**Kick-off: swell simulator for loading-arm tests**

We test marine loading arms and couplings for shipyards and terminals, and we build our own test equipment. Customers now want arms proved against a moving ship before delivery. We need a large six-legged motion platform (hexapod) that carries the ship's half of the coupling through a recorded swell. We'll build two a year and move them between halls.

**Motion**
- Payload 10,000 kg, with its centre 0.5 m above the mounting face.
- Mounting face 4 m above the floor in the middle position.
- From there, one direction at a time, fully loaded: heave 750 mm, surge and sway 600 mm, roll and pitch 20°, yaw 30°, each way.
- Heave at 0.9 m/s. Acceleration of 0.8 g, vertical and sideways, from the middle position.
- If the mains fail or someone presses stop, the platform must stop by itself within its travel and hold the load.

**Interfaces**
- Our payload frames need eight M20 threads on a 200 mm circle, 388 mm off the middle; M24 threads in the middle and 503 mm to either side of it, square to that offset; and three 16 mm dowel holes.
- Concrete floor that may be drilled. The machine, without its cabinet and the cables to it, stays within a 5.5 m circle.
- Supply: 400 V three-phase, 250 A. Nothing else is piped or wired in.

**Site and service**
- Unheated halls by the sea, 5 to 40 °C: dust, damp and salty air, but no rain.
- 10,000 running hours before the main bearings need replacing.
- The halls have small cranes: no lift over 750 kg. No piece longer or wider than 3.5 m on the truck.
- Drive parts that wear must be replaceable without taking the platform off.

Please come back with a layout, the main sizes, how each piece is made, and an open list of what misses or still needs testing.

## Design

## What one leg must do

The payload, plate and rods move together, about 11.3 t. At mid height a leg leans 20°, so at rest it carries 11,300 × 9.81 / (6 × 0.94) = 20 kN. Sideways acceleration is harsher, because some legs push while others pull. I estimate 119 kN of push and 79 kN of pull at 0.9 g, still to be tested. I size the leg for 150 kN.

The lower joints lie on a 3.6 m circle and the upper ones on 1.83 m, both in close pairs. A leg is then 3,863 mm between joint centres at mid height. With 1,600 mm of stroke the level plate rises 841 mm and sinks 865 mm.

## Choices that set the layout

| Choice | Option | Result at the brief's limits |
|---|---|---|
| Leg drive | Hydraulic cylinders | 108 kN at 210 bar needs 5,140 mm². Six at 0.85 m/s take 26 l/s, or 550 kW at peak and about 175 kW averaged over a swell, before the return stroke. The supply gives 173 kVA. |
| | Screw with the motor in line below | 510 mm of motor and shaft replace a 204 mm case. At the same mid height the stroke falls by 306 / 1.5 = 204 mm, and heave to +735 mm. Misses. |
| | **Screw with the motor beside it, on belts** | Keeps the full stroke, and the belts give the reduction. |
| Base | One welded frame | 3.75 by 3.28 m: too long for the truck. |
| | **Three floor plates with tie bars** | Longest bar 3.11 m. |
| Leg ends | Spherical plain bearings | About 15° of swing; 20° of tilt alone needs more. |
| | **Universal joints** | 30° at the foot, 55° at the head. |

## Motor, belts and screw

The motor gives 75 N m steadily at standstill, 270 N m at peak and 6,000 rpm. Pulleys of 36 and 90 teeth and a 25 mm lead give 6,000 / 60 / 2.5 × 25 = 1,000 mm/s. One newton metre becomes 2π × 2.5 / 0.025 × 0.882 = 554 N, so a leg has 41.6 kN steadily and 150 kN at peak. A 40 mm lead would leave 94 kN, below the sideways load.

At 0.8 g of heave, 35 kN takes 64 N m. Spinning up about 0.031 kg m² takes 7.4 × 628 × 0.031 = 144 N m. That makes 208 of 270 N m.

Two 21 mm belts run side by side. Taper bushes rated 485 and 1,300 N m face 270 and 675 N m.

Two 31310 tapered roller bearings hold the 63 mm screw. At an assumed mean of 23 kN and 720 rpm the equivalent load is about 18 kN, and (131 / 18)^(10/3) million turns is about 17,000 hours. A plastic slider steadies the screw's tip inside the hollow rod.

## Rod, tube and joints

The rod is 107.9 mm outside and 82.55 mm inside. Even if the whole extended leg had only this section, it would buckle at π² × 206,000 × 4.37 million / 4,663² = 409 kN. The rod runs on two bands at its piston and a bronze bush in the tube's mouth.

I leave the rod unkeyed. It twists with its nut, and 60° of twist changes the leg by 4.2 mm, which the controller corrects.

Each joint is a hardened cross in four needle cups. A cup takes 150 / 2 = 75 kN against 89 kN static. Yokes are cut at an angle where they meet the floor and top plates, so the joints start unswung at mid height.

## A top plate the small crane can lift

The plate is 31.75 mm thick, with three ribs running from a central post to the corners. A load in the middle puts 32.7 kN on each joint pair. A rib's root alone, without help from the plate, bears 32,700 × 852 / (50.8 × 160² / 6) = 129 MPa, or 232 MPa at 1.8 g, against a yield of 335 at this thickness. With all 10 t on the off-centre bolt circle I estimate 121 MPa at rest, with the plate's help, still to be tested. The whole weighs about 645 kg: 427 for the middle, 100 for the corners, and the rest ribs, post and welds.

## Materials and processes at two machines a year

Twelve legs and 24 joints a year pay for one foundry pattern and no forging dies.

| Pieces | Material | Process and what it asks |
|---|---|---|
| Deck, corners, ribs, post | S355 | Flame-cut plate and sawn bar, welded and stress-relieved; payload holes drilled afterwards |
| Floor plates | S355 | Flame-cut, milled from both sides |
| Tie bars, tabs | S355 | Sawn box section; laser-cut tabs |
| Yokes, yoke bushes | 42CrMo4 | Turned; yokes then milled |
| Crosses | 16MnCr5 | Milled, case-hardened, ground |
| Drive case | Ductile iron | Sand-cast round one core, 1° draft, faces milled |
| Case floor, motor plate, tube flange, bearing housing | S355 | Cut from plate, then milled or turned |
| Tube, its foot and head, rod, nut carrier, rod plug | S355 | Sawn or turned, welded; rod ground and chromed |
| Gland, clamp ring, rod flange | C45 | Turned; rod flange also drilled on the mill |
| Seal sleeve; datum post | 42CrMo4; stainless 303 | Turned; sleeve hardened and ground |
| Gland bush; tip slider; sleeve | Bronze; acetal; aluminium | Turned |
| Belt cover; tension bar | DC01; S355 | Laser-cut; sawn |
| Gasket; buffers | NBR | Cut from sheet; sawn from tube |

Bought: motors with brake and encoder, ball screws, bearings, belts, pulleys, needle cups, seals, switches, boots and anchors.

## Stopping and holding

Each motor's brake holds 120 × 628 = 75 kN without help from friction. Speed checks stand 300 mm before the lower buffer and 150 mm before the upper. I estimate that the brake alone stops a leg from 1 m/s in 290 mm under 42 kN, to be tested. The buffers take creep speed only.

## Cables

Nothing climbs to the plate. A power and a feedback cable leave each motor in a free loop. Switch leads run down the tube to a junction block on each floor plate.

## Assembly and service

1. Build the lower joints onto the case floors, bolt these to the floor plates, add the tie bars and anchor with 24 M24 studs.
2. Crane in each leg with its rod run in, about 412 kg. It hangs from two M12 rotating eye bolts in the tube's head, above its centre of mass, each rated 750 kg.
3. Screw each leg to its case floor, prop it, then lower the top plate onto the six upper joints.

Belts come out through the cover under the case with all legs parked on their buffers. Nipples reach crosses, thrust bearings, bush and nut.

## Check against the brief

| Target | Verdict |
|---|---|
| 10 t, centre 0.5 m up | Met at rest in the middle position, load centred: 20 kN of 41.6 kN a leg |
| Face at 4 m | Met: 4,000 mm |
| Heave 750 mm | Met: +841, −865 mm |
| Surge, sway 600 mm | Stroke met (+242 mm of 800); force to be tested, estimated 42 kN at 800 mm |
| Tilt 20°, yaw 30° | Stroke met: an upper joint moves at most 2 × 931 × sin 10° = 323 mm in tilt and 2 × 913 × sin 15° = 473 mm in yaw, of 800; force to be tested, estimated 39 kN at 28° and 35 kN at 40° |
| 0.9 m/s | Motor speed allows at least 1.04 m/s in heave; whether the motor still gives the 36 N m of a steady lift at 5,200 rpm must be checked on its torque curve |
| 0.8 g | Vertical met; sideways to be tested, estimated limit 0.9 g |
| Stop and hold | To be tested: an estimated 42 kN to hold against 75 kN, and 290 mm to stop within 300 mm |
| Payload holes | Met: eight M20 on a 200 mm circle, 388 mm off the middle; M24 in the middle and 503 mm to either side; three 16 mm dowel holes |
| Drilled concrete floor | Drilled for 24 anchors; their hold against the legs' pull must be worked out, for which we need the floors' thickness and strength from you |
| 5.5 m circle | Met: about 4.9 m with cable loops and swing |
| 400 V, 250 A | To be tested: a steady lift at 0.9 m/s takes 100 / 0.88 = 113 kW of 173 kVA, but peaks while accelerating can exceed the supply and need storage in the cabinet, still to be sized. Nothing else is piped or wired in |
| Coastal hall | To be tested; boots, wipers, chrome and paint protect it |
| 10,000 h | To be tested: the thrust bearings' 17,000 h rest on the assumed duty; the life of needle cups and ball screws is still to be calculated |
| 750 kg lifts | Met: about 645 kg |
| 3.5 m pieces | Met: leg 3.15 m |
| Wear parts with the platform on | Belts met; a screw or thrust bearing needs its leg out, so missed there. Before release, props must be added that carry the loaded plate meanwhile, and a way worked out to crane the leg out from under it |
| Two a year | Met: one foundry pattern, no dies |

The model still lacks the props and the way to crane a leg out named above, and the safety controller's yaw limit and speed caps named below.

Weak spots, each with a test or a sum to be done before release:
- Strokes of only 300 mm, in and out by turns, can yaw the plate towards 90°, where no drive can hold it. There is no mechanical stop. The controller keeps the yaw within 40°. Independently of it, the safety controller must work out the pose from the motors' safety-rated encoders and limit the legs' speed toward 90°, so that their brakes alone stop a level plate by 55°. There a leg bears an estimated 47 kN; at 70° it would be 74 of the 75 kN that a brake holds. This function must be tested, with the plate shifted and tilted too.
- At 60 kN only 15 of the brake's 75 kN are left to slow a leg, against 33 at 42 kN, so from 1 m/s the brake alone would need far more than the 300 mm it has. The safety controller must therefore cap each leg's speed to what its brake alone can stop under its load, an estimated 0.5 m/s at 60 kN. The caps must be tested; they cost speed in far poses.
- The weld toes at the ribs' ends live with fatigue, so they are hammer-peened. That alone may not do: at 0.8 g up and down, the estimated 121 MPa swings by 1.6 × 121 = 194 MPa. Their life under the recorded swells must be worked out, and crack inspections set to suit.

design.py (build123d, millimetres) builds the pieces and their assembly, and ends with product, the parts list, where each made piece names the folder of its shop programs. Its other words: bodies: what moves as one, the first standing still; joins: how the copies of a body hold; joints: a tree, each at 0 in the pose drawn; stops: copies that meet at the end of a range; loops: pins that close a linkage; couples: gears, screws, belts and cables; cables: drawn only; order: each copy with the way it comes from, and how far; show: about six seconds of the product at work; stands: false if it is held, hung or bolted down; mounted: what a wall, door or bench holds; slings: cloth or cord fast to two bodies; carries: the load of its use; yearly: how many are made in a year; spec: the ratings, loads, sizes and flows of such a product; drives: what moves each axis; tools: tool points with their payload. Part 1 of 3:

FILE: design.py
"""Six-leg electric swell simulator: 4 m at mid stroke, 10 t payload, belt-driven ball screw legs between universal joints."""
import math
from collections import namedtuple

from build123d import *


# A turned shape starts at z; outside and bore are rows of (diameter, up to z); edge is the chamfer of its corners.
Turned = namedtuple("Turned", "z outside bore edge", defaults=((), 1))
PITCH = {5: 0.8, 6: 1, 8: 1.25, 10: 1.5, 12: 1.75, 16: 2, 20: 2.5, 24: 3}
CLEAR = {5: 5.5, 6: 6.6, 8: 9, 10: 11, 12: 13.5, 16: 17.5, 20: 22}  # ISO 273
SINK = {8: 14, 10: 18, 12: 20, 16: 26, 20: 33}  # counterbores for ISO 4762
HEAD = {5: (8.5, 4), 6: (10, 5), 8: (13, 6), 10: (16, 8), 12: (18, 10), 16: (24, 14), 20: (30, 17)}  # head, key
HEXAGON = {8: (13, 5.3), 12: (18, 7.5)}  # ISO 4017: across flats, height
SUNK_HEAD = 1.12  # ISO 10642: the head's radius, in thread diameters
LEAD_IN = 1
EDGE_BREAK = 0.5  # of the cut edges that a hand meets
UP = (Align.CENTER, Align.CENTER, Align.MIN)
DOWN = (Align.CENTER, Align.CENTER, Align.MAX)

# ---- Axes
HEIGHT = 4000
STATION_ANGLES = (210, 330, 90)
CORNER_ANGLES = (270, 30, 150)
FOOT_RADIUS, FOOT_SPREAD = 1790, 195
HEAD_RADIUS, HEAD_SPREAD = 900, 154
STAND = 148  # from the middle of a cross to the plate that carries it
HALF_STROKE = 800
FOOT_SWING, HEAD_SWING, TWIST = 30, 55, 60

# ---- Base
STATION_T, STATION_OUT, STATION_IN, STATION_HALF = 38.1, 1980, 1570, 319
STATION_NICK = 60  # the inner corners end square to the tie bars
ANCHORS = [(1935, 55), (1935, 290), (1615, 90), (1615, 330)]  # radius and spread, mirrored
ANCHOR_HOLE = 30  # passes the 28 mm drill of an M24 bonded anchor; the resin fills the gap round the stud
BAR_W, BAR_H, BAR_WALL = 38.1, 63.5, 3.175
TAB_L, TAB_W, TAB_T, TAB_FROM, TAB_PITCH = 220, 60, 6.35, 230, 80
POST_RADIUS, BLOCK_RADIUS, BLOCK_PITCH = 1890, 1690, 130
DATUM_POST = Turned(-22, [(16, -4), (13, 0), (34, 120)], [(0, 108), (8, 120)], 1.5)
POST_FLATS, POST_FLAT_L = 30, 16
EARTH_HOLE, EARTH_THREAD = (22, -25), 15

# ---- Top plate
DECK_T, DECK_OUT, DECK_HALF = 31.75, 1023, 181
DECK_SEAM = 745  # the corners are welded on, since the whole plate is wider than the cutting table
DECK_ROUND = 12
PAYLOAD_ANGLE, RING_RADIUS, RING_PCD, RING_HOLES, FIXING_SPREAD, LIFT_RADIUS = -30, 388, 200, 8, 503, 830
THIRD_DOWEL = (-600, 10)
RIB_T, RIB_ROOT, RIB_TIP, RIB_KNEE = 50.8, 160, 60, 790  # the ribs are sized for the payload
RIB_END, RIB_NOSE = 845, 12  # they run out between the yokes
NOSE_BEVEL = 14  # the fillet weld round a rib's nose stays off the yokes' seats
HUB_D, HUB_L, HUB_FLAT, HUB_RELIEF = 114.3, 190, 48, (25, 20)
SEAM_BEVEL, RIB_BEVEL = 14.5, 24  # double-bevel butt welds, ISO 9692-1

# ---- Universal joints; z = 0 is the middle of the cross
YOKE_D, THROAT, POST_IN, POST_HALF = 156, 74, 46, 39
POST_BEVEL = 5  # the posts of two yokes pass each other when both axes swing
POST_ROOT = 6.35  # the radius at the foot of an angled yoke's posts, which a swung leg pushes outward
CUP_SEAT, CUP_LIP, CUP_OUT, CUP_D, WING_T = 24, 18, 69, 50, 37
CUP_BORE, CUP_MOUTH = 38.02, 42  # a cup's barrel stands in past its post, with the seal in its mouth
CUP_KEY_W, CUP_KEY_H = 16, 4
CUP_BOLT_X, CUP_BOLT_Y, CUP_THREAD, ACCESS_D = 30, 57, 17, 19
YOKE_BACK, YOKE_SPIGOT, YOKE_SPIGOT_L, YOKE_PCD, YOKE_BOLTS, YOKE_SINK, YOKE_THREAD = 101, 100, 6, 128, 8, 13, 25
YOKE_PIN_X, YOKE_PIN_D, YOKE_PIN_L, YOKE_PIN_HOLE = 36, 10, 20, 18
PIN_GRIP = 0.02  # a dowel's own hole is reamed so much under size
CLOCK = 22.5  # from one screw of a leg yoke to the next; left and right drive cases are turned one hole each way
CUP_FLOOR, END_PLAY = 64.53, 0.2  # a cross floats between the floors of two cups; the widths of yoke, cups and cross stray by 0.18 together
TRUNNION_D, TRUNNION_END, CROSS_FLATS, CROSS_ARM, CROSS_T, CROSS_FILLET = 37.97, CUP_FLOOR - END_PLAY / 2, 2 * CUP_MOUTH - 1, 42, 42, 20
GREASE_D, NIPPLE_THREAD = 6, 9
BUSH_HEAD_D, BUSH_HEAD_T, BUSH_D, BUSH_L, BUSH_SINK, BUSH_POCKET, BUSH_THREAD = 80, 12, 60, 46, 21, 16, 56
SEAT_PIN_X, SEAT_PIN_D, SEAT_PIN_L = 58, 12, 30
YOKE_BUSH = Turned(0, [(BUSH_HEAD_D, BUSH_HEAD_T), (BUSH_D - 0.04, BUSH_L)], [(SINK[20], BUSH_SINK), (CLEAR[20], BUSH_L)])
LEG_YOKE = Turned(-YOKE_BACK - YOKE_SPIGOT_L, [(YOKE_SPIGOT - 0.06, -YOKE_BACK), (YOKE_D, -CUP_LIP)])
BOOT_D, BOOT_ROOT, BOOT_FOLDS, BOOT_WALL, CUFF = 206, 188, 11, 1.5, 11
FOOT_BOOT, HEAD_BOOT = (-122, YOKE_BACK - 0.5), (-119.5, 114)

# ---- Drive case; z = 0 is its underside, the motor lies toward +x
CASE_BACK, CASE_STEP, CASE_FRONT, CASE_W, CASE_LOW, CASE_HIGH = 150, 125, 424, 296, 116, 204
CASE_DRAFT, CASE_ROUND, CASE_WALL, CASE_ROOF, BAY_ROOF = 1, 8, 16, 28, 18
CASE_NOSE, COVER_NOSE, ROOM_NOSE = 25, 24, 16  # the two corners beyond the motor are cut off
GATE_FLAT = 12  # where the gate is milled off
CENTRES = 271  # of a 1064 mm belt on 36 and 90 teeth
SLIDE = 5  # the motor plate's travel each way
WINDOW_D = 156
BELT_WAY, BELT_WAY_ROOF = [(95, 109), (95, -109), (CENTRES, -72), (CENTRES, 72)], 10
FLOOR_T, FLOOR_BACK, FLOOR_FRONT, FLOOR_W, FLOOR_ROUND, FLOOR_PLAY, FLOOR_SINK = 24, 142, 146, 276, 12, 0.25, 13
FLOOR_BOLT_X, FLOOR_BOLT_Y, FLOOR_THREAD, BOSS_R = (-126, 90, 126), 125, 23, 12
FLOOR_BOLTS = [(x, k * FLOOR_BOLT_Y) for x in FLOOR_BOLT_X for k in (1, -1)]
COVER_FROM, COVER_TO, COVER_W, COVER_T, GASKET_T, COVER_THREAD = 137, 422, 294, 1.9, 1.5, 15
COVER_Z = -0.8 * GASKET_T - COVER_T
COVER_BOLTS = [(x, y) for x, spread in ((165, 139), (280, 139), (395, 139), (415, 45)) for y in (spread, -spread)]
SIGHT_X, SIGHT_D = 230, 60  # the belts are inspected through this hole in the cover
PLATE_FROM, PLATE_TO, PLATE_W, PLATE_T = -138, 124, 278, 15  # from the motor's axis
PLATE_BOLT_X, PLATE_BOLT_Y, DRAW_THREAD = 100, 112, 25
BAR_X, BAR_L, BAR_T, BAR_FIX, BAR_DRAW, BAR_THREAD = 412.5, 200, 19.05, 80, 50, 14
EYE_Y, EYE_Z, EYE_SEAT, EYE_SPOT, EYE_THREAD = 60, 85, 147, 32, 27
EYE_D, EYE_SHANK = 12, 18  # of the rotating eye bolts
EYE_SUNK = CASE_BACK - EYE_Z * math.tan(math.radians(CASE_DRAFT)) - EYE_SEAT

# ---- Motor and belts: IEC 72 flange FF215, shaft 38 x 80
MOTOR_W, MOTOR_FLANGE_T, MOTOR_PILOT, MOTOR_PILOT_L, MOTOR_PCD, SHAFT_D, SHAFT_L = 190, 16, 180, 4, 215, 38, 80
PILOT_SEAT = MOTOR_PILOT + 0.15  # the motor is bought, so its play is in the plate
MOTOR_FLATS, MOTOR_ROUND, MOTOR_BODY, MOTOR_CAP, MOTOR_L = 176, 60, 350, 164, 430  # the slimmest frame that is sold with this torque and brake
MOTOR_TORQUE, MOTOR_PEAK, MOTOR_RPM, BRAKE_TORQUE = 75, 270, 6000, 120
SOCKET_X, POWER_Y, SIGNAL_Y, SOCKET_Z = 115, -24, 28, 364
BELT_PITCH, BELT_W, BELT_BACK, PITCH_LINE, MOTOR_TEETH, SCREW_TEETH = 8, 21, 2.5, 0.8, 36, 90  # 8MGT
GROOVE_DEPTH, GROOVE_MOUTH, GROOVE_ROOT = 3.4, 6, 3
# Two belts run side by side, and either holds the leg alone. They are changed with all legs parked on their buffers:
# each drops off the large pulley into the room under it, and comes out through the belt cover.
MOTOR_Z = YOKE_BACK + CASE_LOW + PLATE_T
PULLEY_W, PULLEY_Z, FLANGE_D, FLANGE_T = 46, MOTOR_Z - SHAFT_L, 98, 1.5
BELT_Z = (PULLEY_Z + 1, PULLEY_Z + PULLEY_W - 1 - BELT_W)
MOTOR_PULLEY_D, SCREW_PULLEY_D = (round(n * BELT_PITCH / math.pi - 2 * PITCH_LINE, 2) for n in (MOTOR_TEETH, SCREW_TEETH))
SEAT_D, SEAT_L, PULLEY_HUB_D, RIM_BORE, WEB_T = 45, 66, 124, 204, 8
MOTOR_KEY, SCREW_KEY = (10, 8, 70, 5), (14, 9, 56, 5.5)  # DIN 6885: width, height, length, depth in the shaft
TaperBush = namedtuple("TaperBush", "diameter length shaft key screw_d screw_l")
MOTOR_BUSH, SCREW_BUSH = TaperBush(57.2, 38.1, SHAFT_D, MOTOR_KEY, 9.5, 16), TaperBush(85.7, 44.5, SEAT_D, SCREW_KEY, 12.7, 25)  # sizes 1615 and 2517
BUSH_TAPER, BUSH_SLIT, BUSH_GRIP = 4, 2, 0.02

# ---- Screw and thrust bearings; heights along the leg from the lower cross
SCREW_D, LEAD, JOURNAL_D, TIP_D, TIP_Z = 63, 25, 50, 25, 2690
HOUSING_Z, HOUSING_W, HOUSING_T, HOUSING_D, HOUSING_ROUND = YOKE_BACK + CASE_HIGH, 224, 30, 140, 16
THRUST_Z, THRUST_D, THRUST_W, RACE_W, RACE_PROUD, RACE_BORE, RACE_ANGLE = 255, 110, 27, 19, 2.25, 83, 29  # ISO 355 7FB: two 31310, face to face
RING_THREAD, TUBE_SPIGOT, FINE = 115, 125, 2
HOUSING = Turned(-66, [(HOUSING_D - 0.08, 0)], [(90, -56), (86, THRUST_Z - RACE_PROUD - HOUSING_Z), (THRUST_D, 4), (RING_THREAD + 1, 11), (RING_THREAD, 24), (TUBE_SPIGOT, HOUSING_T)])
HOUSING_BOLTS = [(a * x, b * y) for x, y in ((100, 48), (48, 100)) for a in (1, -1) for b in (1, -1)]
RING_NOSE, RING_L = 6, 17.5
CLAMP_RING = Turned(0, [(THRUST_D - 1, RING_NOSE), (RING_THREAD, RING_L)], [(90, 12), (SCREW_D + 1, RING_L)], 1.5)  # it sets the preload; its lip keeps grease in and debris out
RING_LOCK_Z, RING_LOCK_THREAD = 17, 14
THRUST_GREASE_Z, GREASE_WAY_D, GREASE_HOLE_D, GREASE_HOLE_L, GREASE_HOLE_ANGLES = 8, 5, 3, 13, (45, 135, 225, 315)
RING_PINS, PIN_HOLE = 101, (6, 7)  # holes for a face spanner: circle; diameter and depth
SEAL_SLEEVE = Turned(0, [(65, 18)], [(JOURNAL_D + 0.05, 18)], 0.8)
SLIDER_D, GLIDE_SEAT, GLIDE_Z, GLIDE_W = 81.9, 77, 5, 6  # the acetal needs its play when warm; the glide ring takes it up, and keeps the slider from spinning
SLIDER = Turned(-5, [(SLIDER_D, GLIDE_Z), (GLIDE_SEAT, GLIDE_Z + GLIDE_W), (SLIDER_D, 24)], [(51.92, -2.15), (55, 0), (51.92, 15.05), (44, 24)])
SLIDER_VENTS, SLIDER_VENT_D, SLIDER_VENT_PCD = 10, 6, 66

# ---- Outer tube
TUBE_D, TUBE_WALL, TUBE_FROM, TUBE_TO, MOUTH = 146.05, 9.525, 500, 2610, 2770
TUBE_BORE = TUBE_D - 2 * TUBE_WALL
FOOT_Z, FOOT_W, FOOT_T, FOOT_BOLT, FOOT_NECK, FOOT_D, FOOT_BORE = HOUSING_Z + HOUSING_T, 178, 28, 70, 140, 152, 76.2
COLLAR_D, COLLAR_BELOW, COLLAR_ABOVE = 162, 12, 40  # the socket that takes the tube's end
FOOT_L = TUBE_FROM - FOOT_Z
TUBE_FOOT = Turned(-5, [(TUBE_SPIGOT - 0.06, 0), (FOOT_NECK - 0.1, FOOT_T), (FOOT_D, FOOT_L - COLLAR_BELOW), (COLLAR_D, FOOT_L + COLLAR_ABOVE)],
                   [(FOOT_BORE, FOOT_L), (TUBE_D + 0.25, FOOT_L + COLLAR_ABOVE)])
GLAND_THREAD, GLAND_L, GLAND_CAP, GLAND_PILOT = 134, 120, 14, 128
HEAD_D, HEAD_L, HEAD_BEVEL = 146, MOUTH - GLAND_CAP - TUBE_TO, 7
TUBE_HEAD = Turned(0, [(HEAD_D, HEAD_L)], [(GLAND_PILOT, HEAD_L - 42), (GLAND_THREAD + 1, HEAD_L - 36), (GLAND_THREAD, HEAD_L)], 1.5)
PAD_Z, PAD_SEAT = 2660, 83  # the two lifting pads on the sides of the tube's head, above the leg's centre of mass at any stroke
PAD_W, PAD_BAND_D, PAD_CHAMFER, PAD_ROUND, PAD_ROOT = 36, 170, 3, 2, 10  # they are cut from a turned band, so no weld distorts the gland's seat
PAD_FROM, PAD_TO = (PAD_Z - TUBE_TO + k * PAD_W / 2 for k in (-1, 1))
PAD_PLUG_L, PAD_PLUG_HEAD_D, PAD_PLUG_HEAD_T = 12, 17, 2
BEARING_BUSH_D, BEARING_BUSH_L, ROD_SEAL_Z, WIPER_Z, LIP_SQUEEZE = 116, 76, 88, 112, 0.45
GLAND_GREASE_Z, GREASE_GROOVE = 38, 3  # height and half width of the grooves that lead grease through gland and bush to the rod
GLAND_GROOVE = (GLAND_GREASE_Z - GREASE_GROOVE, GLAND_GREASE_Z + GREASE_GROOVE)
GLAND = Turned(0, [(GLAND_PILOT - 0.1, GLAND_GROOVE[0]), (GLAND_PILOT - 2.5, GLAND_GROOVE[1]), (GLAND_PILOT - 0.1, 72), (GLAND_THREAD, 100), (GLAND_THREAD - 3, GLAND_L - GLAND_CAP), (HEAD_D, GLAND_L)],
               [(BEARING_BUSH_D, GLAND_GROOVE[0]), (BEARING_BUSH_D + 2, GLAND_GROOVE[1]), (BEARING_BUSH_D, BEARING_BUSH_L), (109, ROD_SEAL_Z), (120, ROD_SEAL_Z + 10), (109, WIPER_Z), (121, GLAND_L)], 1.5)
BEARING_BUSH_BORE = 108.15  # pressing closes it by 0.07
GLAND_BUSH = Turned(1, [(BEARING_BUSH_D + 0.09, BEARING_BUSH_L)], [(BEARING_BUSH_BORE, GLAND_GROOVE[0]), (110.5, GLAND_GROOVE[1]), (BEARING_BUSH_BORE, BEARING_BUSH_L)])
BUFFER_D, BUFFER_BORE, BUFFER_T = 124, 109, 40  # under the gland
FOOT_BUFFER_D, FOOT_BUFFER_BORE, FOOT_BUFFER_T = 122, 78, 60
BREATHER_ANGLES, BREATHER_Z, PORT_THREAD = (45, 135, 225, 315), (474, 2638), 14
STROKE_ENDS = (TUBE_FROM + FOOT_BUFFER_T, MOUTH - GLAND_L - BUFFER_T)
SWITCH_ANGLE, SWITCH_Z = 180, (STROKE_ENDS[0] + 30, STROKE_ENDS[1] - 30)  # the final limits
RAMP_ANGLE, RAMP_Z = 210, (STROKE_ENDS[0] + 300, STROKE_ENDS[1] - 150)  # the speed checks, a stopping distance ahead of the buffers
SWITCH_IN, SWITCH_OUT = 9, 26
GREASE_ANGLE, GREASE_STROKE = 90, -700  # with the plate level and all legs at this stroke, a nipple of each nut stands behind the tube's plug
TIE_Z = (494, 1050, 2085)

# ---- Rod; the piston is the nut and its carrier, which is welded to the rod
ROD_D, ROD_BORE = 107.9, 82.55
PISTON_Z, PISTON_TOP = STROKE_ENDS[0] + HALF_STROKE, STROKE_ENDS[1] - HALF_STROKE
NUT_D, NUT_L, NUT_FLANGE, NUT_PCD, NUT_BOLTS, NUT_THREAD, PISTON_D = 95, 170, 25, 109, 12, 17, 125
CARRIER_L, CARRIER_STEP, SOCKET_L, BAND_SEAT, BAND_W, BAND_Z = PISTON_TOP - PISTON_Z - NUT_FLANGE, 260, 25, 123.7, 25, (30, 190)
CARRIER = Turned(0, [row for z in BAND_Z for row in ((PISTON_D, z), (BAND_SEAT, z + BAND_W))] + [(PISTON_D, CARRIER_STEP), (PISTON_D - 2, CARRIER_L)],
                 [(NUT_D, 148), (88.9, CARRIER_L - SOCKET_L), (ROD_D + 0.1, CARRIER_L)], 1.5)
NUT_GREASE_Z = 110  # of the groove round the nut, from its lower face
ROD_VENT_Z, ROD_VENT_D = 228, 8  # the hollow rod breathes through the carrier and the upper breathers
PLUG_L, PLUG_PILOT, PLUG_PCD, PLUG_THREAD = 50, 40, 70, 28
ROD_PLUG = Turned(-15, [(ROD_BORE - 0.6, 0), (ROD_D - 10, 5), (ROD_D - 0.2, PLUG_L), (PLUG_PILOT - 0.04, PLUG_L + 5)], (), 1.5)  # the weld fills the step, and is dressed flush
SLEEVE_D, SLEEVE_BORE, SLEEVE_SEAT, SLEEVE_TOP, SLEEVE_L, SLEEVE_SCREW, SLEEVE_SCREWS = 204, 184.15, 190, 120, 178, 13, 3
ROD_FLANGE_D, ROD_FLANGE_T = SLEEVE_SEAT - 0.2, 50
SLEEVE = Turned(0, [(SLEEVE_D, SLEEVE_L)], [(SLEEVE_BORE, SLEEVE_L + SLEEVE_TOP - YOKE_BACK - ROD_FLANGE_T), (SLEEVE_SEAT, SLEEVE_L)])
ROD_FLANGE = Turned(0, [(ROD_FLANGE_D, ROD_FLANGE_T)], [(PLUG_PILOT, ROD_FLANGE_T - YOKE_SPIGOT_L - 0.5), (YOKE_SPIGOT, ROD_FLANGE_T)])
PLUG_SCREW_SEAT, SLEEVE_SINK, SLEEVE_THREAD = 26, 14, 12

# ---- Cables
POWER_D, FEEDBACK_D, TRUNK_D, LEAD_D = 23, 10, 8, 5
POWER_PLUG_L, FEEDBACK_PLUG_L, PENDANT_L = 80, 55, 120
COIL_RADIUS, COIL_SPREAD, POWER_COIL, FEEDBACK_COIL = 1300, 320, 242, 168
TRUNK_COIL_RADIUS, TRUNK_COIL = 1470, 85
CABINET_X, CABINET_Y, CABINET_PITCH = -1000, 2390, 52  # where the cables end in the plugs that the cabinet takes


def polar(radius, spread, angle, z=0):
    return Vector(radius, spread, z).rotate(Axis.Z, angle)


# ---- The six legs, worked out from the sizes above
LEGS = [(angle, hand) for angle in STATION_ANGLES for hand in (-1, 1)]
FEET = [polar(FOOT_RADIUS, hand * FOOT_SPREAD, angle, STATION_T + STAND) for angle, hand in LEGS]
HEADS = [polar(HEAD_RADIUS, -hand * HEAD_SPREAD, angle + 60 * hand, HEIGHT - DECK_T - STAND) for angle, hand in LEGS]
LEG_L = (HEADS[0] - FEET[0]).length
LEAN = (HEADS[0] - FEET[0]).get_angle(Vector(0, 0, 1))
AXES = [Plane(a, x_dir=Vector(0, 0, 1) - (b - a) * ((b - a).Z / LEG_L**2), z_dir=b - a) for a, b in zip(FEET, HEADS)]
SLANT = STAND / math.cos(math.radians(LEAN))  # from a cross to its plate, along the leg
SLANT_FACE = Pos(0, 0, -SLANT) * Rot(0, 180 + LEAN, 0)  # the angled yoke's seat; its z points into the plate
ANGLED_YOKE = Turned(-math.ceil(SLANT + YOKE_D / 2 * math.tan(math.radians(LEAN)) + 2), [(YOKE_D, -CUP_LIP)])
ROD_FLANGE_Z = LEG_L - YOKE_BACK - ROD_FLANGE_T
ROD_L = ROD_FLANGE_Z - PLUG_L - PISTON_TOP + SOCKET_L
STATION_SIDE = STATION_OUT * math.cos(math.radians(60)) + STATION_HALF * math.sin(math.radians(60))
TIE_L = 2 * (STATION_OUT * math.sin(math.radians(60)) - STATION_HALF * math.cos(math.radians(60)))

STATIONS = [Rot(0, 0, angle) for angle in STATION_ANGLES]
CORNERS = [Pos(0, 0, HEIGHT - DECK_T) * Rot(0, 0, angle) for angle in CORNER_ANGLES]
RODS = [axis.location for axis in AXES]
CASES = [rod * Rot(0, 0, hand * CLOCK) for rod, (_, hand) in zip(RODS, LEGS)]
MOTORS = [case * Pos(CENTRES, 0, MOTOR_Z) for case in CASES]
ANGLED_YOKES = RODS + [rod * Pos(0, 0, LEG_L) * Rot(0, 180, 0) for rod in RODS]
LEG_YOKES = [rod * Rot(0, 0, 90) * Rot(180, 0, 0) for rod in RODS] + [rod * Pos(0, 0, LEG_L) * Rot(0, 0, 90) for rod in RODS]
SEATS = [yoke * SLANT_FACE for yoke in ANGLED_YOKES]


def flat_in(frame, places):
    """Where places lie in the XY plane of a frame."""
    return [tuple((frame.inverse() * place).position)[:2] for place in places]


def ring(diameter, count, start=0):
    return [tuple(polar(diameter / 2, 0, start + 360 * k / count))[:2] for k in range(count)]


def corners(x, y):
    return [(x, y), (-x, y), (-x, -y), (x, -y)]


def yoke_holes(count, middle):
    """Two arcs of holes on the leg yoke's bolt circle, which lie between its posts."""
    return [tuple(polar(YOKE_PCD / 2, 0, middle + side + CLOCK * (k + 0.5 - count / 4)))[:2] for side in (0, 180) for k in range(count // 2)]


STATION_FRAME, CORNER_FRAME = STATIONS[0] * Pos(STATION_IN, 0), CORNERS[0] * Pos(DECK_SEAM, 0)
STATION_SEATS = flat_in(STATION_FRAME, SEATS[:2])
STATION_PINS = flat_in(STATION_FRAME, [seat * Pos(SEAT_PIN_X, 0) for seat in SEATS[:2]])
CORNER_SEATS = flat_in(CORNER_FRAME, SEATS[7:9])
CORNER_PINS = flat_in(CORNER_FRAME, [seat * Pos(SEAT_PIN_X, 0) for seat in SEATS[7:9]])
FLOOR_PINS = [flat_in(case, [yoke * Pos(YOKE_PIN_X, 0)])[0] for case, yoke in zip(CASES[:2], LEG_YOKES)]
TABS = [Rot(0, 0, angle + 60 * hand) * Pos(STATION_SIDE - TAB_W / 2, -hand * (TIE_L / 2 - TAB_FROM - TAB_L / 2), STATION_T) for angle, hand in LEGS]
TAB_HOLES = [(-5, k * TAB_PITCH) for k in (-1, 0, 1)]
STATION_TAB_HOLES = flat_in(STATION_FRAME, [tab * Pos(*hole) for tab in TABS[:2] for hole in TAB_HOLES])
STATION_ANCHORS = [(radius - STATION_IN, hand * spread) for radius, spread in ANCHORS for hand in (-1, 1)]
BLOCK_HOLES = [(BLOCK_RADIUS - STATION_IN + k * BLOCK_PITCH / 2, 0) for k in (-1, 1)]
CUP_BOLTS, ACCESS_HOLES = corners(CUP_BOLT_X, CUP_BOLT_Y), corners(CUP_BOLT_Y, CUP_BOLT_X)
YOKE_HOLES, FLANGE_YOKE_HOLES, FLOOR_YOKE_HOLES = yoke_holes(YOKE_BOLTS, 0), yoke_holes(YOKE_BOLTS, 90), yoke_holes(YOKE_BOLTS + 4, 90)
PAYLOAD_RING = [tuple(polar(RING_RADIUS + x, y, PAYLOAD_ANGLE))[:2] for x, y in ring(RING_PCD, RING_HOLES, 180 / RING_HOLES)]
PAYLOAD_FIXINGS = [(0, 0)] + [tuple(polar(0, k * FIXING_SPREAD, PAYLOAD_ANGLE))[:2] for k in (-1, 1)]
PAYLOAD_DOWELS = [tuple(polar(RING_RADIUS, k * FIXING_SPREAD, PAYLOAD_ANGLE))[:2] for k in (-1, 1)] + [THIRD_DOWEL]
RING_SCREW_D, FIXING_SCREW_D, PAYLOAD_DOWEL_D = 20, 24, 16
PAYLOAD_HOLES = [(PAYLOAD_RING, RING_SCREW_D), (PAYLOAD_FIXINGS, FIXING_SCREW_D), (PAYLOAD_DOWELS, PAYLOAD_DOWEL_D)]

FLARE = math.tan(math.radians(30))
STATION_DEPTH, CORNER_DEPTH = STATION_OUT - STATION_IN, DECK_OUT - DECK_SEAM
STATION_WIDE = STATION_HALF + (STATION_DEPTH - STATION_NICK / 4) * FLARE
STATION_EDGE = [(STATION_DEPTH, STATION_HALF), (STATION_NICK / 4, STATION_WIDE), (0, STATION_WIDE - STATION_NICK / 4 / FLARE)]
STATION_OUTLINE = STATION_EDGE + [(x, -y) for x, y in reversed(STATION_EDGE)]
SEAM_HALF = DECK_HALF + CORNER_DEPTH * FLARE
CORNER_OUTLINE = [(0, SEAM_HALF), (0, -SEAM_HALF), (CORNER_DEPTH, -DECK_HALF), (CORNER_DEPTH, DECK_HALF)]
DECK_OUTLINE = [tuple(polar(DECK_SEAM, k * SEAM_HALF, angle))[:2] for angle in CORNER_ANGLES for k in (-1, 1)]
RIB_OUTLINE = [(0, 0), (0, -RIB_ROOT), (RIB_BEVEL + 6, -RIB_ROOT), (RIB_KNEE - HUB_FLAT, -RIB_TIP), (RIB_END - HUB_FLAT, -RIB_NOSE), (RIB_END - HUB_FLAT, 0)]


# ---- Features that several pieces share
def contour(rows, z, side, edge):
    """(radius, z) along an outside (side 1) or a bore (side -1); standing corners are chamfered, those of grooves are not, and a shoulder over a relief is broken."""
    radii = [d / 2 for d, _ in rows]
    groove = [0 < k < len(rows) - 1 and r > 0 and side * (radii[k - 1] - r) > 0 < side * (radii[k + 1] - r) for k, r in enumerate(radii)]
    points = []
    for k, (r, (_, top)) in enumerate(zip(radii, rows)):
        for other, at, way in ((k - 1, z, 1), (k + 1, top, -1)):
            step = (0 if groove[other] else side * (r - radii[other])) if 0 <= other < len(rows) else r
            shoulder = side > 0 and 0 <= other < len(rows) and groove[other] and r > radii[other - way]
            size = min(edge, EDGE_BREAK if shoulder else step / 2)
            points += [(r - side * size, at), (r, at + way * size)][::way] if size > 0 else [(r, at)]
        z = top
    return points


def section(points):
    return Face(Wire.make_polygon([(r, 0, z) for r, z in points]))


def profile(shape):
    """Half the section of a turned shape."""
    bore = shape.bore or [(0, shape.outside[-1][1])]
    return section(contour(shape.outside, shape.z, 1, shape.edge) + contour(bore, shape.z, -1, min(shape.edge, LEAD_IN))[::-1])


def turned(shape):
    with BuildPart() as part:
        revolve(profile(shape), Axis.Z)
    return part.part


def from_above(z, spots):
    return [Pos(x, y, z) for x, y in spots]


def from_below(z, spots):
    return [Pos(x, y, z) * Rot(180, 0, 0) for x, y in spots]


def from_side(radius, z, angles):
    """Places round a cylinder; their z points outward, their x down."""
    return [Rot(0, 0, angle) * Pos(radius, 0, z) * Rot(0, 90, 0) for angle in angles]


def drill(places, diameter, depth, lead_in=0):
    with Locations(*places):
        Cylinder(diameter / 2, depth, align=DOWN, mode=Mode.SUBTRACT)
        if lead_in:
            Cone(diameter / 2, diameter / 2 + lead_in, lead_in, align=DOWN, mode=Mode.SUBTRACT)


def core_size(thread, pitch=None):
    return round(thread - (pitch or PITCH[thread]) + 0.01, 1)


def tap(places, thread, depth):
    """A blind thread, drilled three pitches deeper."""
    drill(places, thread, depth)
    drill(places, core_size(thread), depth + 3 * PITCH[thread])


def spot_face(places, diameter, depth):
    with Locations(*places):
        Cylinder(diameter / 2, 10, align=UP, mode=Mode.SUBTRACT)
        with Locations((0, 0, depth - EDGE_BREAK)):
            Cone(diameter / 2, diameter / 2 + LEAD_IN, LEAD_IN, align=UP, mode=Mode.SUBTRACT)


def oblong(x0, x1, width, nose=0):
    """The corners of a rectangle from x0 to x1; those at x1 are cut off by nose."""
    side = [(x0, -width / 2), (x1 - nose, -width / 2)] + [(x1, nose - width / 2)] * (nose > 0)
    return side + [(x, -y) for x, y in reversed(side)]


def slab(x0, x1, width, radius, z=0, nose=0):
    """A rounded oblong at height z."""
    outline = Face(Wire.make_polygon([(x, y, z) for x, y in oblong(x0, x1, width, nose)]))
    return outline.fillet_2d(radius, outline.vertices())


def hexagon(flats, z=0):
    return Face(Wire.make_polygon([(x, y, z) for x, y in ring(flats / math.cos(math.radians(30)), 6)]))


def plate_rims(plate):
    """The edges of a plate's two faces."""
    levels = plate.edges().group_by(Axis.Z)
    return levels[0] + levels[-1]


def weld_grooves(thickness, bevel):
    """The two bevels of a plate's edge at x = 0, seen along that edge."""
    return [section([(0, z), (bevel, z), (0, z + k * bevel)]) for z, k in ((0, 1), (thickness, -1))]


# ---- Base
def make_station():
    with BuildPart() as part:
        with BuildSketch():
            Polygon(*STATION_OUTLINE, align=None)
        extrude(amount=STATION_T)
        drill(from_above(STATION_T, STATION_SEATS), BUSH_D, STATION_T)
        drill(from_below(0, STATION_SEATS), BUSH_HEAD_D + 1, STATION_T - DECK_T + BUSH_HEAD_T, LEAD_IN)
        drill(from_above(STATION_T, STATION_PINS), SEAT_PIN_D + 0.1, SEAT_PIN_L / 2 + 2)
        drill(from_above(STATION_T, STATION_ANCHORS), ANCHOR_HOLE, STATION_T)
        drill(from_above(STATION_T, STATION_TAB_HOLES), 12, STATION_T)
        drill([Pos(POST_RADIUS - STATION_IN, 0, STATION_T)], 16, STATION_T)
        tap(from_above(STATION_T, BLOCK_HOLES), 5, 12)
        tap(from_above(STATION_T, [EARTH_HOLE]), 8, EARTH_THREAD)
    return part.part


def make_tie_bar():
    with BuildPart() as part:
        with BuildSketch(Plane.XZ):
            RectangleRounded(BAR_W, BAR_H, 2 * BAR_WALL)
            RectangleRounded(BAR_W - 2 * BAR_WALL, BAR_H - 2 * BAR_WALL, BAR_WALL, mode=Mode.SUBTRACT)
        extrude(amount=TIE_L / 2, both=True)
    return part.part


def make_tie_tab():
    with BuildPart() as part:
        Box(TAB_W, TAB_L, TAB_T, align=UP)
        fillet(part.edges().filter_by(Axis.Z).group_by(Axis.X)[0], DECK_ROUND)
        drill(from_above(TAB_T, TAB_HOLES), CLEAR[12], TAB_T)
    return part.part


def make_datum_post():
    """Takes the 8 mm pin of a laser tracker's target nest."""
    with BuildPart() as part:
        revolve(profile(DATUM_POST), Axis.Z)
        with Locations((0, 0, DATUM_POST.outside[-1][1])), GridLocations(0, POST_FLATS + 10, 1, 2):
            Box(40, 10, POST_FLAT_L, align=DOWN, mode=Mode.SUBTRACT)
    return part.part


# ---- Top plate
def clear_of_hub(spots):
    return [spot for spot in spots if math.hypot(*spot) > HUB_D / 2]


def make_deck():
    with BuildPart() as part:
        with BuildSketch():
            Polygon(*DECK_OUTLINE, align=None)
        extrude(amount=DECK_T)
        chamfer(plate_rims(part).group_by(SortBy.LENGTH)[-1], EDGE_BREAK)
        for spots, diameter in PAYLOAD_HOLES:
            drill(from_above(DECK_T, spots), diameter, DECK_T, EDGE_BREAK)
            drill(from_below(0, clear_of_hub(spots)), diameter, DECK_T, EDGE_BREAK)
    return part.part


def make_deck_corner():
    with BuildPart() as part:
        with BuildSketch() as outline:
            Polygon(*CORNER_OUTLINE, align=None)
            fillet(outline.vertices().group_by(Axis.X)[-1], DECK_ROUND)
        extrude(amount=DECK_T)
        for groove in weld_grooves(DECK_T, SEAM_BEVEL):
            extrude(groove, SEAM_HALF, both=True, mode=Mode.SUBTRACT)
        drill(from_above(DECK_T, CORNER_SEATS), BUSH_D, DECK_T)
        drill(from_above(DECK_T, CORNER_SEATS), BUSH_HEAD_D + 1, BUSH_HEAD_T, LEAD_IN)
        drill(from_below(0, CORNER_PINS), SEAT_PIN_D + 0.1, SEAT_PIN_L / 2 + 2)
        drill([Pos(LIFT_RADIUS - DECK_SEAM, 0, DECK_T)], 16, DECK_T)
    return part.part


def make_rib():
    with BuildPart() as part:
        with BuildSketch():
            Polygon(*RIB_OUTLINE, align=None)
        extrude(amount=RIB_T)
        chamfer([e for e in plate_rims(part) if e.center().X > EDGE_BREAK and e.center().Y < -EDGE_BREAK], EDGE_BREAK)
        for groove in weld_grooves(RIB_T, RIB_BEVEL):
            extrude(groove, RIB_ROOT, both=True, mode=Mode.SUBTRACT)
        for bevel in weld_grooves(RIB_T, NOSE_BEVEL):
            extrude(Pos(RIB_END - HUB_FLAT, 0) * Rot(0, 0, 180) * bevel, RIB_TIP, both=True, mode=Mode.SUBTRACT)
    return part.part


def make_seam_weld():
    with BuildPart() as part:
        with BuildSketch():
            Polygon(*CORNER_OUTLINE, align=None)
        extrude(amount=DECK_T)
        extrude(weld_grooves(DECK_T, SEAM_BEVEL)[0], SEAM_HALF, both=True, mode=Mode.INTERSECT)
    return part.part


def make_rib_weld():
    with BuildPart() as part:
        extrude(weld_grooves(RIB_T, RIB_BEVEL)[0], RIB_ROOT / 2, both=True)
    return part.part


def pipe(diameter, bore, length):
    with BuildPart() as part:
        with BuildSketch():
            Circle(diameter / 2)
            Circle(bore / 2, mode=Mode.SUBTRACT)
        extrude(amount=length)
    return part.part


def make_deck_hub():
    """Solid, since the three ribs pull on its flats; the relief takes the tip of the middle payload screw."""
    with BuildPart() as part:
        Cylinder(HUB_D / 2, HUB_L, align=UP)
        with PolarLocations(HUB_FLAT, 3, CORNER_ANGLES[0]):
            Box(HUB_D, HUB_D, HUB_L, align=(Align.MIN, Align.CENTER, Align.MIN), mode=Mode.SUBTRACT)
        chamfer(part.edges().group_by(Axis.Z)[0], EDGE_BREAK)
        drill([Pos(0, 0, HUB_L)], *HUB_RELIEF)
    return part.part


# ---- Universal joints
def fork():
    """Two posts, each with a seat, a keyway and a pilot lip for a wing bearing."""
    with Locations((0, 0, -THROAT)):
        Box(2 * YOKE_D, 2 * POST_IN, THROAT, align=UP, mode=Mode.SUBTRACT)
        with GridLocations(2 * POST_HALF + YOKE_D, 0, 2, 1):
            Box(YOKE_D, 2 * YOKE_D, THROAT, align=UP, mode=Mode.SUBTRACT)
        with GridLocations(2 * POST_HALF, 2 * POST_IN, 2, 2):
            Box(POST_BEVEL * math.sqrt(2), POST_BEVEL * math.sqrt(2), THROAT, rotation=(0, 0, 45), align=UP, mode=Mode.SUBTRACT)
    Box(YOKE_D, 2 * CUP_OUT, CUP_SEAT, align=DOWN, mode=Mode.SUBTRACT)
    Box(CUP_KEY_W, 2 * YOKE_D, CUP_SEAT + CUP_KEY_H, align=DOWN, mode=Mode.SUBTRACT)
    tap(from_above(-CUP_SEAT, CUP_BOLTS), 10, CUP_THREAD)


def make_angled_yoke():
    """Four holes pass the leg yoke's cup screws and a straight driver; the plate covers them."""
    with BuildPart() as part:
        revolve(profile(ANGLED_YOKE), Axis.Z)
        fork()
        fillet(part.edges().filter_by(GeomType.LINE).filter_by_position(Axis.Z, -THROAT - 1, 1 - THROAT), POST_ROOT)
        drill(from_above(-THROAT, ACCESS_HOLES), ACCESS_D, -ANGLED_YOKE.z)
        split(bisect_by=Plane(SLANT_FACE), keep=Keep.BOTTOM)
        drill([SLANT_FACE], BUSH_D, BUSH_POCKET, LEAD_IN)
        tap([SLANT_FACE], 20, BUSH_THREAD)
        drill([SLANT_FACE * Pos(SEAT_PIN_X, 0)], SEAT_PIN_D - PIN_GRIP, SEAT_PIN_L / 2 + 1)
    return part.part


def make_leg_yoke():
    with BuildPart() as part:
        revolve(profile(LEG_YOKE), Axis.Z)
        fork()
        drill(from_above(-THROAT, YOKE_HOLES), CLEAR[12], YOKE_BACK - THROAT)
        drill(from_above(-THROAT, YOKE_HOLES), SINK[12], YOKE_SINK)
        drill(from_below(LEG_YOKE.z, [(YOKE_PIN_X, 0)]), YOKE_PIN_D - PIN_GRIP, YOKE_PIN_L / 2 + 1)
    return part.part


def cross_outline(reach, half):
    return [tuple(polar(x, y, angle))[:2] for angle in (0, 90, 180, 270) for x, y in ((reach, -half), (reach, half), (half, half))]


def make_cross():
    with BuildPart() as part:
        with BuildSketch() as arms:
            Polygon(*cross_outline(CROSS_FLATS / 2, CROSS_ARM / 2), align=None)
            fillet(arms.vertices().sort_by_distance((0, 0, 0))[:4], CROSS_FILLET)
        extrude(amount=CROSS_T / 2, both=True)
        for rotation in ((0, 90, 0), (90, 0, 0)):
            Cylinder(TRUNNION_D / 2, 2 * TRUNNION_END, rotation=rotation)
        fillet([e for e in part.edges().filter_by(GeomType.CIRCLE) if math.isclose(e.arc_center.length, CROSS_FLATS / 2)], 1)
        chamfer([e for e in part.edges().filter_by(GeomType.CIRCLE) if e.arc_center.length > TRUNNION_END - 1], LEAD_IN)
        drill(from_side(TRUNNION_END, 0, (0, 90)), GREASE_D, 2 * TRUNNION_END)
        drill([Pos(0, 0, CROSS_T / 2)], core_size(8, 1), CROSS_T / 2 + 4)
        drill([Pos(0, 0, CROSS_T / 2)], 8, NIPPLE_THREAD)
    return part.part


def make_yoke_bush():
    return turned(YOKE_BUSH)


# ---- Drive case
def case_body(stock=0):
    """The outside of the casting; stock is left on its underside and on both tops."""
    lean = stock * math.tan(math.radians(CASE_DRAFT))
    with BuildPart() as part:
        extrude(slab(-CASE_BACK - lean, CASE_FRONT + lean, CASE_W + 2 * lean, CASE_ROUND + lean, -stock, CASE_NOSE), CASE_HIGH + 2 * stock, taper=CASE_DRAFT)
        with BuildSketch(Plane.XZ):
            top = CASE_STEP - (CASE_HIGH - CASE_LOW + 10) * math.tan(math.radians(CASE_DRAFT))
            Polygon((CASE_STEP - lean, CASE_LOW + stock), (2 * CASE_FRONT, CASE_LOW + stock), (2 * CASE_FRONT, CASE_HIGH + 10), (top, CASE_HIGH + 10), align=None)
        extrude(amount=CASE_W, both=True, mode=Mode.SUBTRACT)
    return part.part


def case_room(below=0):
    # The belt's room, round the bosses of the floor's screws and the eye bolts
    with BuildPart() as part:
        with BuildSketch(Plane.XY.offset(-below)) as plan:
            Polygon(*oblong(CASE_WALL - CASE_BACK, CASE_FRONT - CASE_WALL, CASE_W - 2 * CASE_WALL, ROOM_NOSE), align=None)
            (back, first, last), side, boss = FLOOR_BOLT_X, CASE_W / 2, FLOOR_BOLT_Y - BOSS_R
            for k in (1, -1):
                Polygon(*[(-CASE_BACK, k * side), (-CASE_BACK, k * 10), (back + 45, k * side)][::k], align=None, mode=Mode.SUBTRACT)
                Polygon(*[(first - 45, k * side), (first - 5, k * boss), (last + 8, k * boss), (last + 35, k * side)][::k], align=None, mode=Mode.SUBTRACT)
            fillet(plan.vertices(), 12)
        extrude(amount=below + CASE_HIGH)
        with BuildSketch(Plane.XZ) as side:
            inner, low, high = CASE_STEP - CASE_WALL - 1, CASE_LOW - BAY_ROOF, CASE_HIGH - CASE_ROOF
            Polygon((-CASE_BACK, -below), (CASE_FRONT, -below), (CASE_FRONT, low), (inner, low), (inner, high), (-CASE_BACK, high), align=None)
            fillet([v for v in side.vertices() if abs(v.X - inner) < 1], CASE_ROUND)
        extrude(amount=CASE_W, both=True, mode=Mode.INTERSECT)
        fillet(part.faces().sort_by(Axis.Z)[-1].edges().sort_by(Axis.X)[0], 5)
        with BuildSketch():
            Polygon(*BELT_WAY, align=None)
        extrude(amount=CASE_LOW - BELT_WAY_ROOF)
    return part.part


PLATE_BOLTS = [(CENTRES + x, y) for x, y in corners(PLATE_BOLT_X, PLATE_BOLT_Y)]
EYES = [Pos(-EYE_SEAT, k * EYE_Y, EYE_Z) * Rot(0, -90, 0) for k in (-1, 1)]
BAR_FIXINGS = [(BAR_X, k * BAR_FIX) for k in (-1, 1)]


def make_drive_case():
    body, room = case_body(), case_room()
    with BuildPart() as part:
        add(body)
        add(room, mode=Mode.SUBTRACT)
        extrude(slab(-FLOOR_BACK, FLOOR_FRONT, FLOOR_W, FLOOR_ROUND), FLOOR_T, mode=Mode.SUBTRACT)
        drill([Pos(0, 0, CASE_HIGH)], HOUSING_D, CASE_ROOF + 1, LEAD_IN)
        drill([Pos(CENTRES, 0, CASE_LOW)], WINDOW_D, BAY_ROOF)
        with Locations((COVER_TO + 10, 0, 0)):
            Box(20, CASE_W, GATE_FLAT, align=UP, mode=Mode.SUBTRACT)
        tap(from_below(FLOOR_T, FLOOR_BOLTS), 12, FLOOR_THREAD)
        tap(from_below(0, COVER_BOLTS), 6, COVER_THREAD)
        tap(from_above(CASE_HIGH, HOUSING_BOLTS), 12, CASE_ROOF + 4)
        tap(from_above(CASE_LOW, PLATE_BOLTS), 12, BAY_ROOF + 4)
        tap(from_above(CASE_LOW, BAR_FIXINGS), 8, BAR_THREAD)
        spot_face(EYES, EYE_SPOT, EYE_SUNK)
        drill(EYES, EYE_D, EYE_THREAD)
    return part.part

def make_case_floor():
    with BuildPart() as part:
        extrude(slab(FLOOR_PLAY - FLOOR_BACK, FLOOR_FRONT - FLOOR_PLAY, FLOOR_W - 2 * FLOOR_PLAY, FLOOR_ROUND), FLOOR_T)
        drill(from_below(0, [(0, 0)]), YOKE_SPIGOT, YOKE_SPIGOT_L + 0.5, LEAD_IN)
        drill(from_below(0, FLOOR_PINS), YOKE_PIN_D + 0.1, YOKE_PIN_HOLE)
        drill(from_above(FLOOR_T, FLOOR_YOKE_HOLES), 12, FLOOR_T)
        drill(from_below(0, FLOOR_BOLTS), CLEAR[12], FLOOR_T)
        drill(from_below(0, FLOOR_BOLTS), SINK[12], FLOOR_SINK)
    return part.part


def make_belt_cover():
    with BuildPart() as part:
        extrude(slab(COVER_FROM, COVER_TO, COVER_W, CASE_ROUND, nose=COVER_NOSE), COVER_T)
        chamfer(plate_rims(part), EDGE_BREAK)
        drill([Pos(SIGHT_X, 0, COVER_T)], SIGHT_D, COVER_T)
        drill(from_above(COVER_T, COVER_BOLTS), CLEAR[6], COVER_T)
    return part.part


GASKET_WINDOW = (FLOOR_FRONT + 4, CASE_FRONT - CASE_WALL, CASE_W - 2 * CASE_WALL, FLOOR_ROUND)


def make_cover_gasket():
    with BuildPart() as part:
        extrude(slab(COVER_FROM, COVER_TO, COVER_W, CASE_ROUND, nose=COVER_NOSE), GASKET_T)
        extrude(slab(*GASKET_WINDOW, nose=ROOM_NOSE), GASKET_T, mode=Mode.SUBTRACT)
        drill(from_above(GASKET_T, COVER_BOLTS), CLEAR[6], GASKET_T)
    return part.part


DRAW_HOLES = [Pos(PLATE_TO, k * BAR_DRAW, PLATE_T / 2) * Rot(0, 90, 0) for k in (-1, 1)]


def make_motor_plate():
    with BuildPart() as part:
        extrude(slab(PLATE_FROM, PLATE_TO, PLATE_W, CASE_ROUND), PLATE_T)
        drill([Pos(0, 0, PLATE_T)], PILOT_SEAT, PLATE_T, LEAD_IN)
        drill(from_above(PLATE_T, ring(MOTOR_PCD, 4, 45)), 12, PLATE_T)
        with BuildSketch(), Locations(*corners(PLATE_BOLT_X, PLATE_BOLT_Y)):
            SlotCenterToCenter(2 * SLIDE, CLEAR[12])
        extrude(amount=PLATE_T, mode=Mode.SUBTRACT)
        tap(DRAW_HOLES, 8, DRAW_THREAD)
    return part.part


BAR_FIX_HOLES = from_above(BAR_T, [(0, k * BAR_FIX) for k in (-1, 1)])
BAR_DRAW_HOLES = [Pos(BAR_T / 2, k * BAR_DRAW, PLATE_T / 2) * Rot(0, 90, 0) for k in (-1, 1)]


def make_tension_bar():
    with BuildPart() as part:
        Box(BAR_T, BAR_L, BAR_T, align=UP)
        drill(BAR_FIX_HOLES + BAR_DRAW_HOLES, CLEAR[8], BAR_T)
    return part.part


# ---- Thrust bearings
RING_LOCK = from_side(RING_THREAD / 2, RING_LOCK_Z, [90])  # where a set screw locks the clamp ring
THRUST_NIPPLE = from_side(HOUSING_W / 2, THRUST_GREASE_Z, [180])  # its grease runs round the thread's relief and through the clamp ring's nose
RING_GREASE_HOLES = from_side(THRUST_D / 2, RING_NOSE / 2, GREASE_HOLE_ANGLES)


def make_bearing_housing():
    with BuildPart() as part:
        revolve(section([(0, HOUSING.z), *contour(HOUSING.outside, HOUSING.z, 1, LEAD_IN)[:2], (HOUSING.outside[0][0] / 2, 0), (0, 0)]), Axis.Z)
        extrude(slab(-HOUSING_W / 2, HOUSING_W / 2, HOUSING_W, HOUSING_ROUND), HOUSING_T)
        revolve(section([(0, HOUSING.z), *contour(HOUSING.bore, HOUSING.z, -1, LEAD_IN), (0, HOUSING_T)]), Axis.Z, mode=Mode.SUBTRACT)
        drill(from_above(HOUSING_T, HOUSING_BOLTS), CLEAR[12], HOUSING_T)
        drill(from_above(HOUSING_T, corners(FOOT_BOLT, FOOT_BOLT)), 16, HOUSING_T)
        drill(from_side(HOUSING_W / 2, RING_LOCK_Z, [90]), CLEAR[6], (HOUSING_W - RING_THREAD) / 2 - RING_LOCK_THREAD)
        drill(along(RING_LOCK, RING_LOCK_THREAD), 6, RING_LOCK_THREAD + 2)
        drill(THRUST_NIPPLE, 8, NIPPLE_THREAD)
        drill(THRUST_NIPPLE, core_size(8, 1), NIPPLE_THREAD + 3)
        drill(THRUST_NIPPLE, GREASE_WAY_D, (HOUSING_W - THRUST_D) / 2)
    return part.part


def make_clamp_ring():
    with BuildPart() as part:
        revolve(profile(CLAMP_RING), Axis.Z)
        drill(from_above(RING_L, ring(RING_PINS, 4)), *PIN_HOLE)
        drill(RING_GREASE_HOLES, GREASE_HOLE_D, GREASE_HOLE_L)
    return part.part


def make_seal_sleeve():
    return turned(SEAL_SLEEVE)


def make_tip_slider():
    with BuildPart() as part:
        revolve(profile(SLIDER), Axis.Z)
        drill(from_below(SLIDER.z, ring(SLIDER_VENT_PCD, SLIDER_VENTS)), SLIDER_VENT_D, SLIDER.outside[-1][1] - SLIDER.z)
    return part.part


# ---- Outer tube
def make_tube_flange():
    with BuildPart() as part:
        extrude(slab(-FOOT_W / 2, FOOT_W / 2, FOOT_W, HOUSING_ROUND), FOOT_T)
        drill([Pos(0, 0, FOOT_T)], FOOT_NECK, FOOT_T, LEAD_IN)
        drill(from_above(FOOT_T, corners(FOOT_BOLT, FOOT_BOLT)), CLEAR[16], FOOT_T)
    return part.part


FOOT_PORTS = from_side(FOOT_D / 2, BREATHER_Z[0] - FOOT_Z, BREATHER_ANGLES)
HEAD_PORTS = from_side(HEAD_D / 2, BREATHER_Z[1] - TUBE_TO, BREATHER_ANGLES)
SWITCH_PORTS = [from_side(TUBE_D / 2, z - TUBE_FROM, [angle])[0] for angle, heights in ((SWITCH_ANGLE, SWITCH_Z), (RAMP_ANGLE, RAMP_Z)) for z in heights]
GREASE_PORT = from_side(TUBE_D / 2, PISTON_Z + GREASE_STROKE + NUT_GREASE_Z - TUBE_FROM, [GREASE_ANGLE])
GLAND_NIPPLE = from_side(HEAD_D / 2, MOUTH - GLAND_L + GLAND_GREASE_Z - TUBE_TO, [0])
GLAND_GREASE_HOLES, BUSH_GREASE_HOLES = (from_side(d / 2, GLAND_GREASE_Z, GREASE_HOLE_ANGLES) for d in (GLAND.outside[1][0], GLAND_BUSH.outside[0][0]))
HEAD_GROOVE = [(HEAD_D / 2 - HEAD_BEVEL, 0), (HEAD_D / 2, 0), (HEAD_D / 2, HEAD_BEVEL)]
GLAND_LOCK = from_side(HEAD_D / 2, HEAD_L - 20, [SWITCH_ANGLE])
LIFTING_POINTS = from_side(PAD_SEAT, PAD_Z - TUBE_TO, (90, 270))
PAD_WALL = PAD_SEAT - GLAND_PILOT / 2


def ported(blank, ports):
    """A length of the tube with M12 ports through its wall."""
    with BuildPart() as part:
        add(blank)
        drill(ports, 12, PORT_THREAD)
        drill(ports, core_size(12, 1.5), FOOT_D / 3)
    return part.part


def make_tube_foot():
    return ported(turned(TUBE_FOOT), FOOT_PORTS)


def make_tube():
    """Cylinder tube, honed as sold."""
    return ported(pipe(TUBE_D, TUBE_BORE, TUBE_TO - TUBE_FROM), SWITCH_PORTS + GREASE_PORT)


def head_blank():
    """The turned head, with its band cut down to the two lifting pads."""
    with BuildPart() as part:
        revolve(profile(TUBE_HEAD), Axis.Z)
        revolve(profile(Turned(PAD_FROM, [(PAD_BAND_D, PAD_TO)], [(GLAND_THREAD, PAD_TO)], PAD_CHAMFER)), Axis.Z)
        with BuildSketch(Plane.XY.offset(PAD_FROM)) as waste:
            Circle(PAD_BAND_D)
            Circle(HEAD_D / 2, mode=Mode.SUBTRACT)
            RectangleRounded(PAD_W, 2 * PAD_SEAT, PAD_ROUND, mode=Mode.SUBTRACT)
            fillet([v for v in waste.vertices() if PAD_W < abs(v.Y) < HEAD_D / 2], PAD_ROOT)
        extrude(amount=PAD_W, mode=Mode.SUBTRACT)
    return part.part


def make_tube_head():
    blank = ported(head_blank(), HEAD_PORTS)
    with BuildPart() as part:
        add(blank)
        revolve(section(HEAD_GROOVE), Axis.Z, mode=Mode.SUBTRACT)
        drill(GLAND_LOCK, 6, TUBE_WALL)
        drill(GLAND_NIPPLE, 8, TUBE_WALL)
        drill(LIFTING_POINTS, EYE_D, PAD_WALL + 1, EDGE_BREAK)  # M12 seats for rotating eye bolts to EN 1677-1
    return part.part


def make_head_weld():
    """Half of the seam; the two halves are laid from opposite sides."""
    with BuildPart() as part:
        revolve(section(HEAD_GROOVE), Axis.Z, 180)
    return part.part


def make_gland():
    with BuildPart() as part:
        revolve(profile(GLAND), Axis.Z)
        drill(from_above(GLAND_L, ring(GLAND_THREAD - 1, 4)), *PIN_HOLE, EDGE_BREAK)
        drill(GLAND_GREASE_HOLES, GREASE_HOLE_D, GREASE_HOLE_L)
    return part.part


def make_gland_bush():
    with BuildPart() as part:
        revolve(profile(GLAND_BUSH), Axis.Z)
        drill(BUSH_GREASE_HOLES, GREASE_HOLE_D, GREASE_HOLE_L)
    return part.part


def make_buffer():
    return pipe(BUFFER_D, BUFFER_BORE, BUFFER_T)


def make_foot_buffer():
    return pipe(FOOT_BUFFER_D, FOOT_BUFFER_BORE, FOOT_BUFFER_T)


# ---- Rod
ROD_VENTS = from_side(PISTON_D / 2, ROD_VENT_Z, BREATHER_ANGLES)
NUT_NIPPLES = from_side(PISTON_D / 2, NUT_GREASE_Z - NUT_FLANGE, [GREASE_ANGLE - CLOCK, GREASE_ANGLE + CLOCK])  # one serves a left leg, the other a right


def make_nut_carrier():
    with BuildPart() as part:
        revolve(profile(CARRIER), Axis.Z)
        tap(from_below(0, ring(NUT_PCD, NUT_BOLTS)), 8, NUT_THREAD)
        drill(NUT_NIPPLES, 8, 20)
        drill(ROD_VENTS, ROD_VENT_D, 25)
    return part.part


def make_rod():
    """Honed inside as sold, for the tip slider."""
    return pipe(ROD_D, ROD_BORE, ROD_L)


def make_rod_plug():
    with BuildPart() as part:
        revolve(profile(ROD_PLUG), Axis.Z)
        tap(from_above(PLUG_L, ring(PLUG_PCD, 4, 45)), 16, PLUG_THREAD)
    return part.part


SLEEVE_ANGLES = [20 + 360 * k / SLEEVE_SCREWS for k in range(SLEEVE_SCREWS)]
FLANGE_SIDE_HOLES = from_side(ROD_FLANGE_D / 2, YOKE_BACK + ROD_FLANGE_T - SLEEVE_TOP - SLEEVE_SCREW, SLEEVE_ANGLES)
SLEEVE_HOLES = from_side(SLEEVE_D / 2, SLEEVE_L - SLEEVE_SCREW, SLEEVE_ANGLES)


def make_rod_flange():
    with BuildPart() as part:
        revolve(profile(ROD_FLANGE), Axis.Z)
        tap(from_above(ROD_FLANGE_T, FLANGE_YOKE_HOLES), 12, YOKE_THREAD)
        drill(from_above(ROD_FLANGE_T, ring(PLUG_PCD, 4, 45)), CLEAR[16], ROD_FLANGE_T)
        drill(from_above(ROD_FLANGE_T, ring(PLUG_PCD, 4, 45)), SINK[16], ROD_FLANGE_T - PLUG_SCREW_SEAT)
        drill([Pos(0, YOKE_PIN_X, ROD_FLANGE_T)], YOKE_PIN_D + 0.1, YOKE_PIN_HOLE)
        tap(FLANGE_SIDE_HOLES, 6, SLEEVE_THREAD)
    return part.part


def make_sleeve():
    with BuildPart() as part:
        revolve(profile(SLEEVE), Axis.Z)
        drill(SLEEVE_HOLES, CLEAR[6], SLEEVE_D - SLEEVE_SEAT, (SLEEVE_SINK - CLEAR[6]) / 2)
    return part.part


# ---- Standard parts
def shank(thread, length):
    return [(0, -length), (thread / 2 - 0.6, -length), (thread / 2, 0.6 - length)]
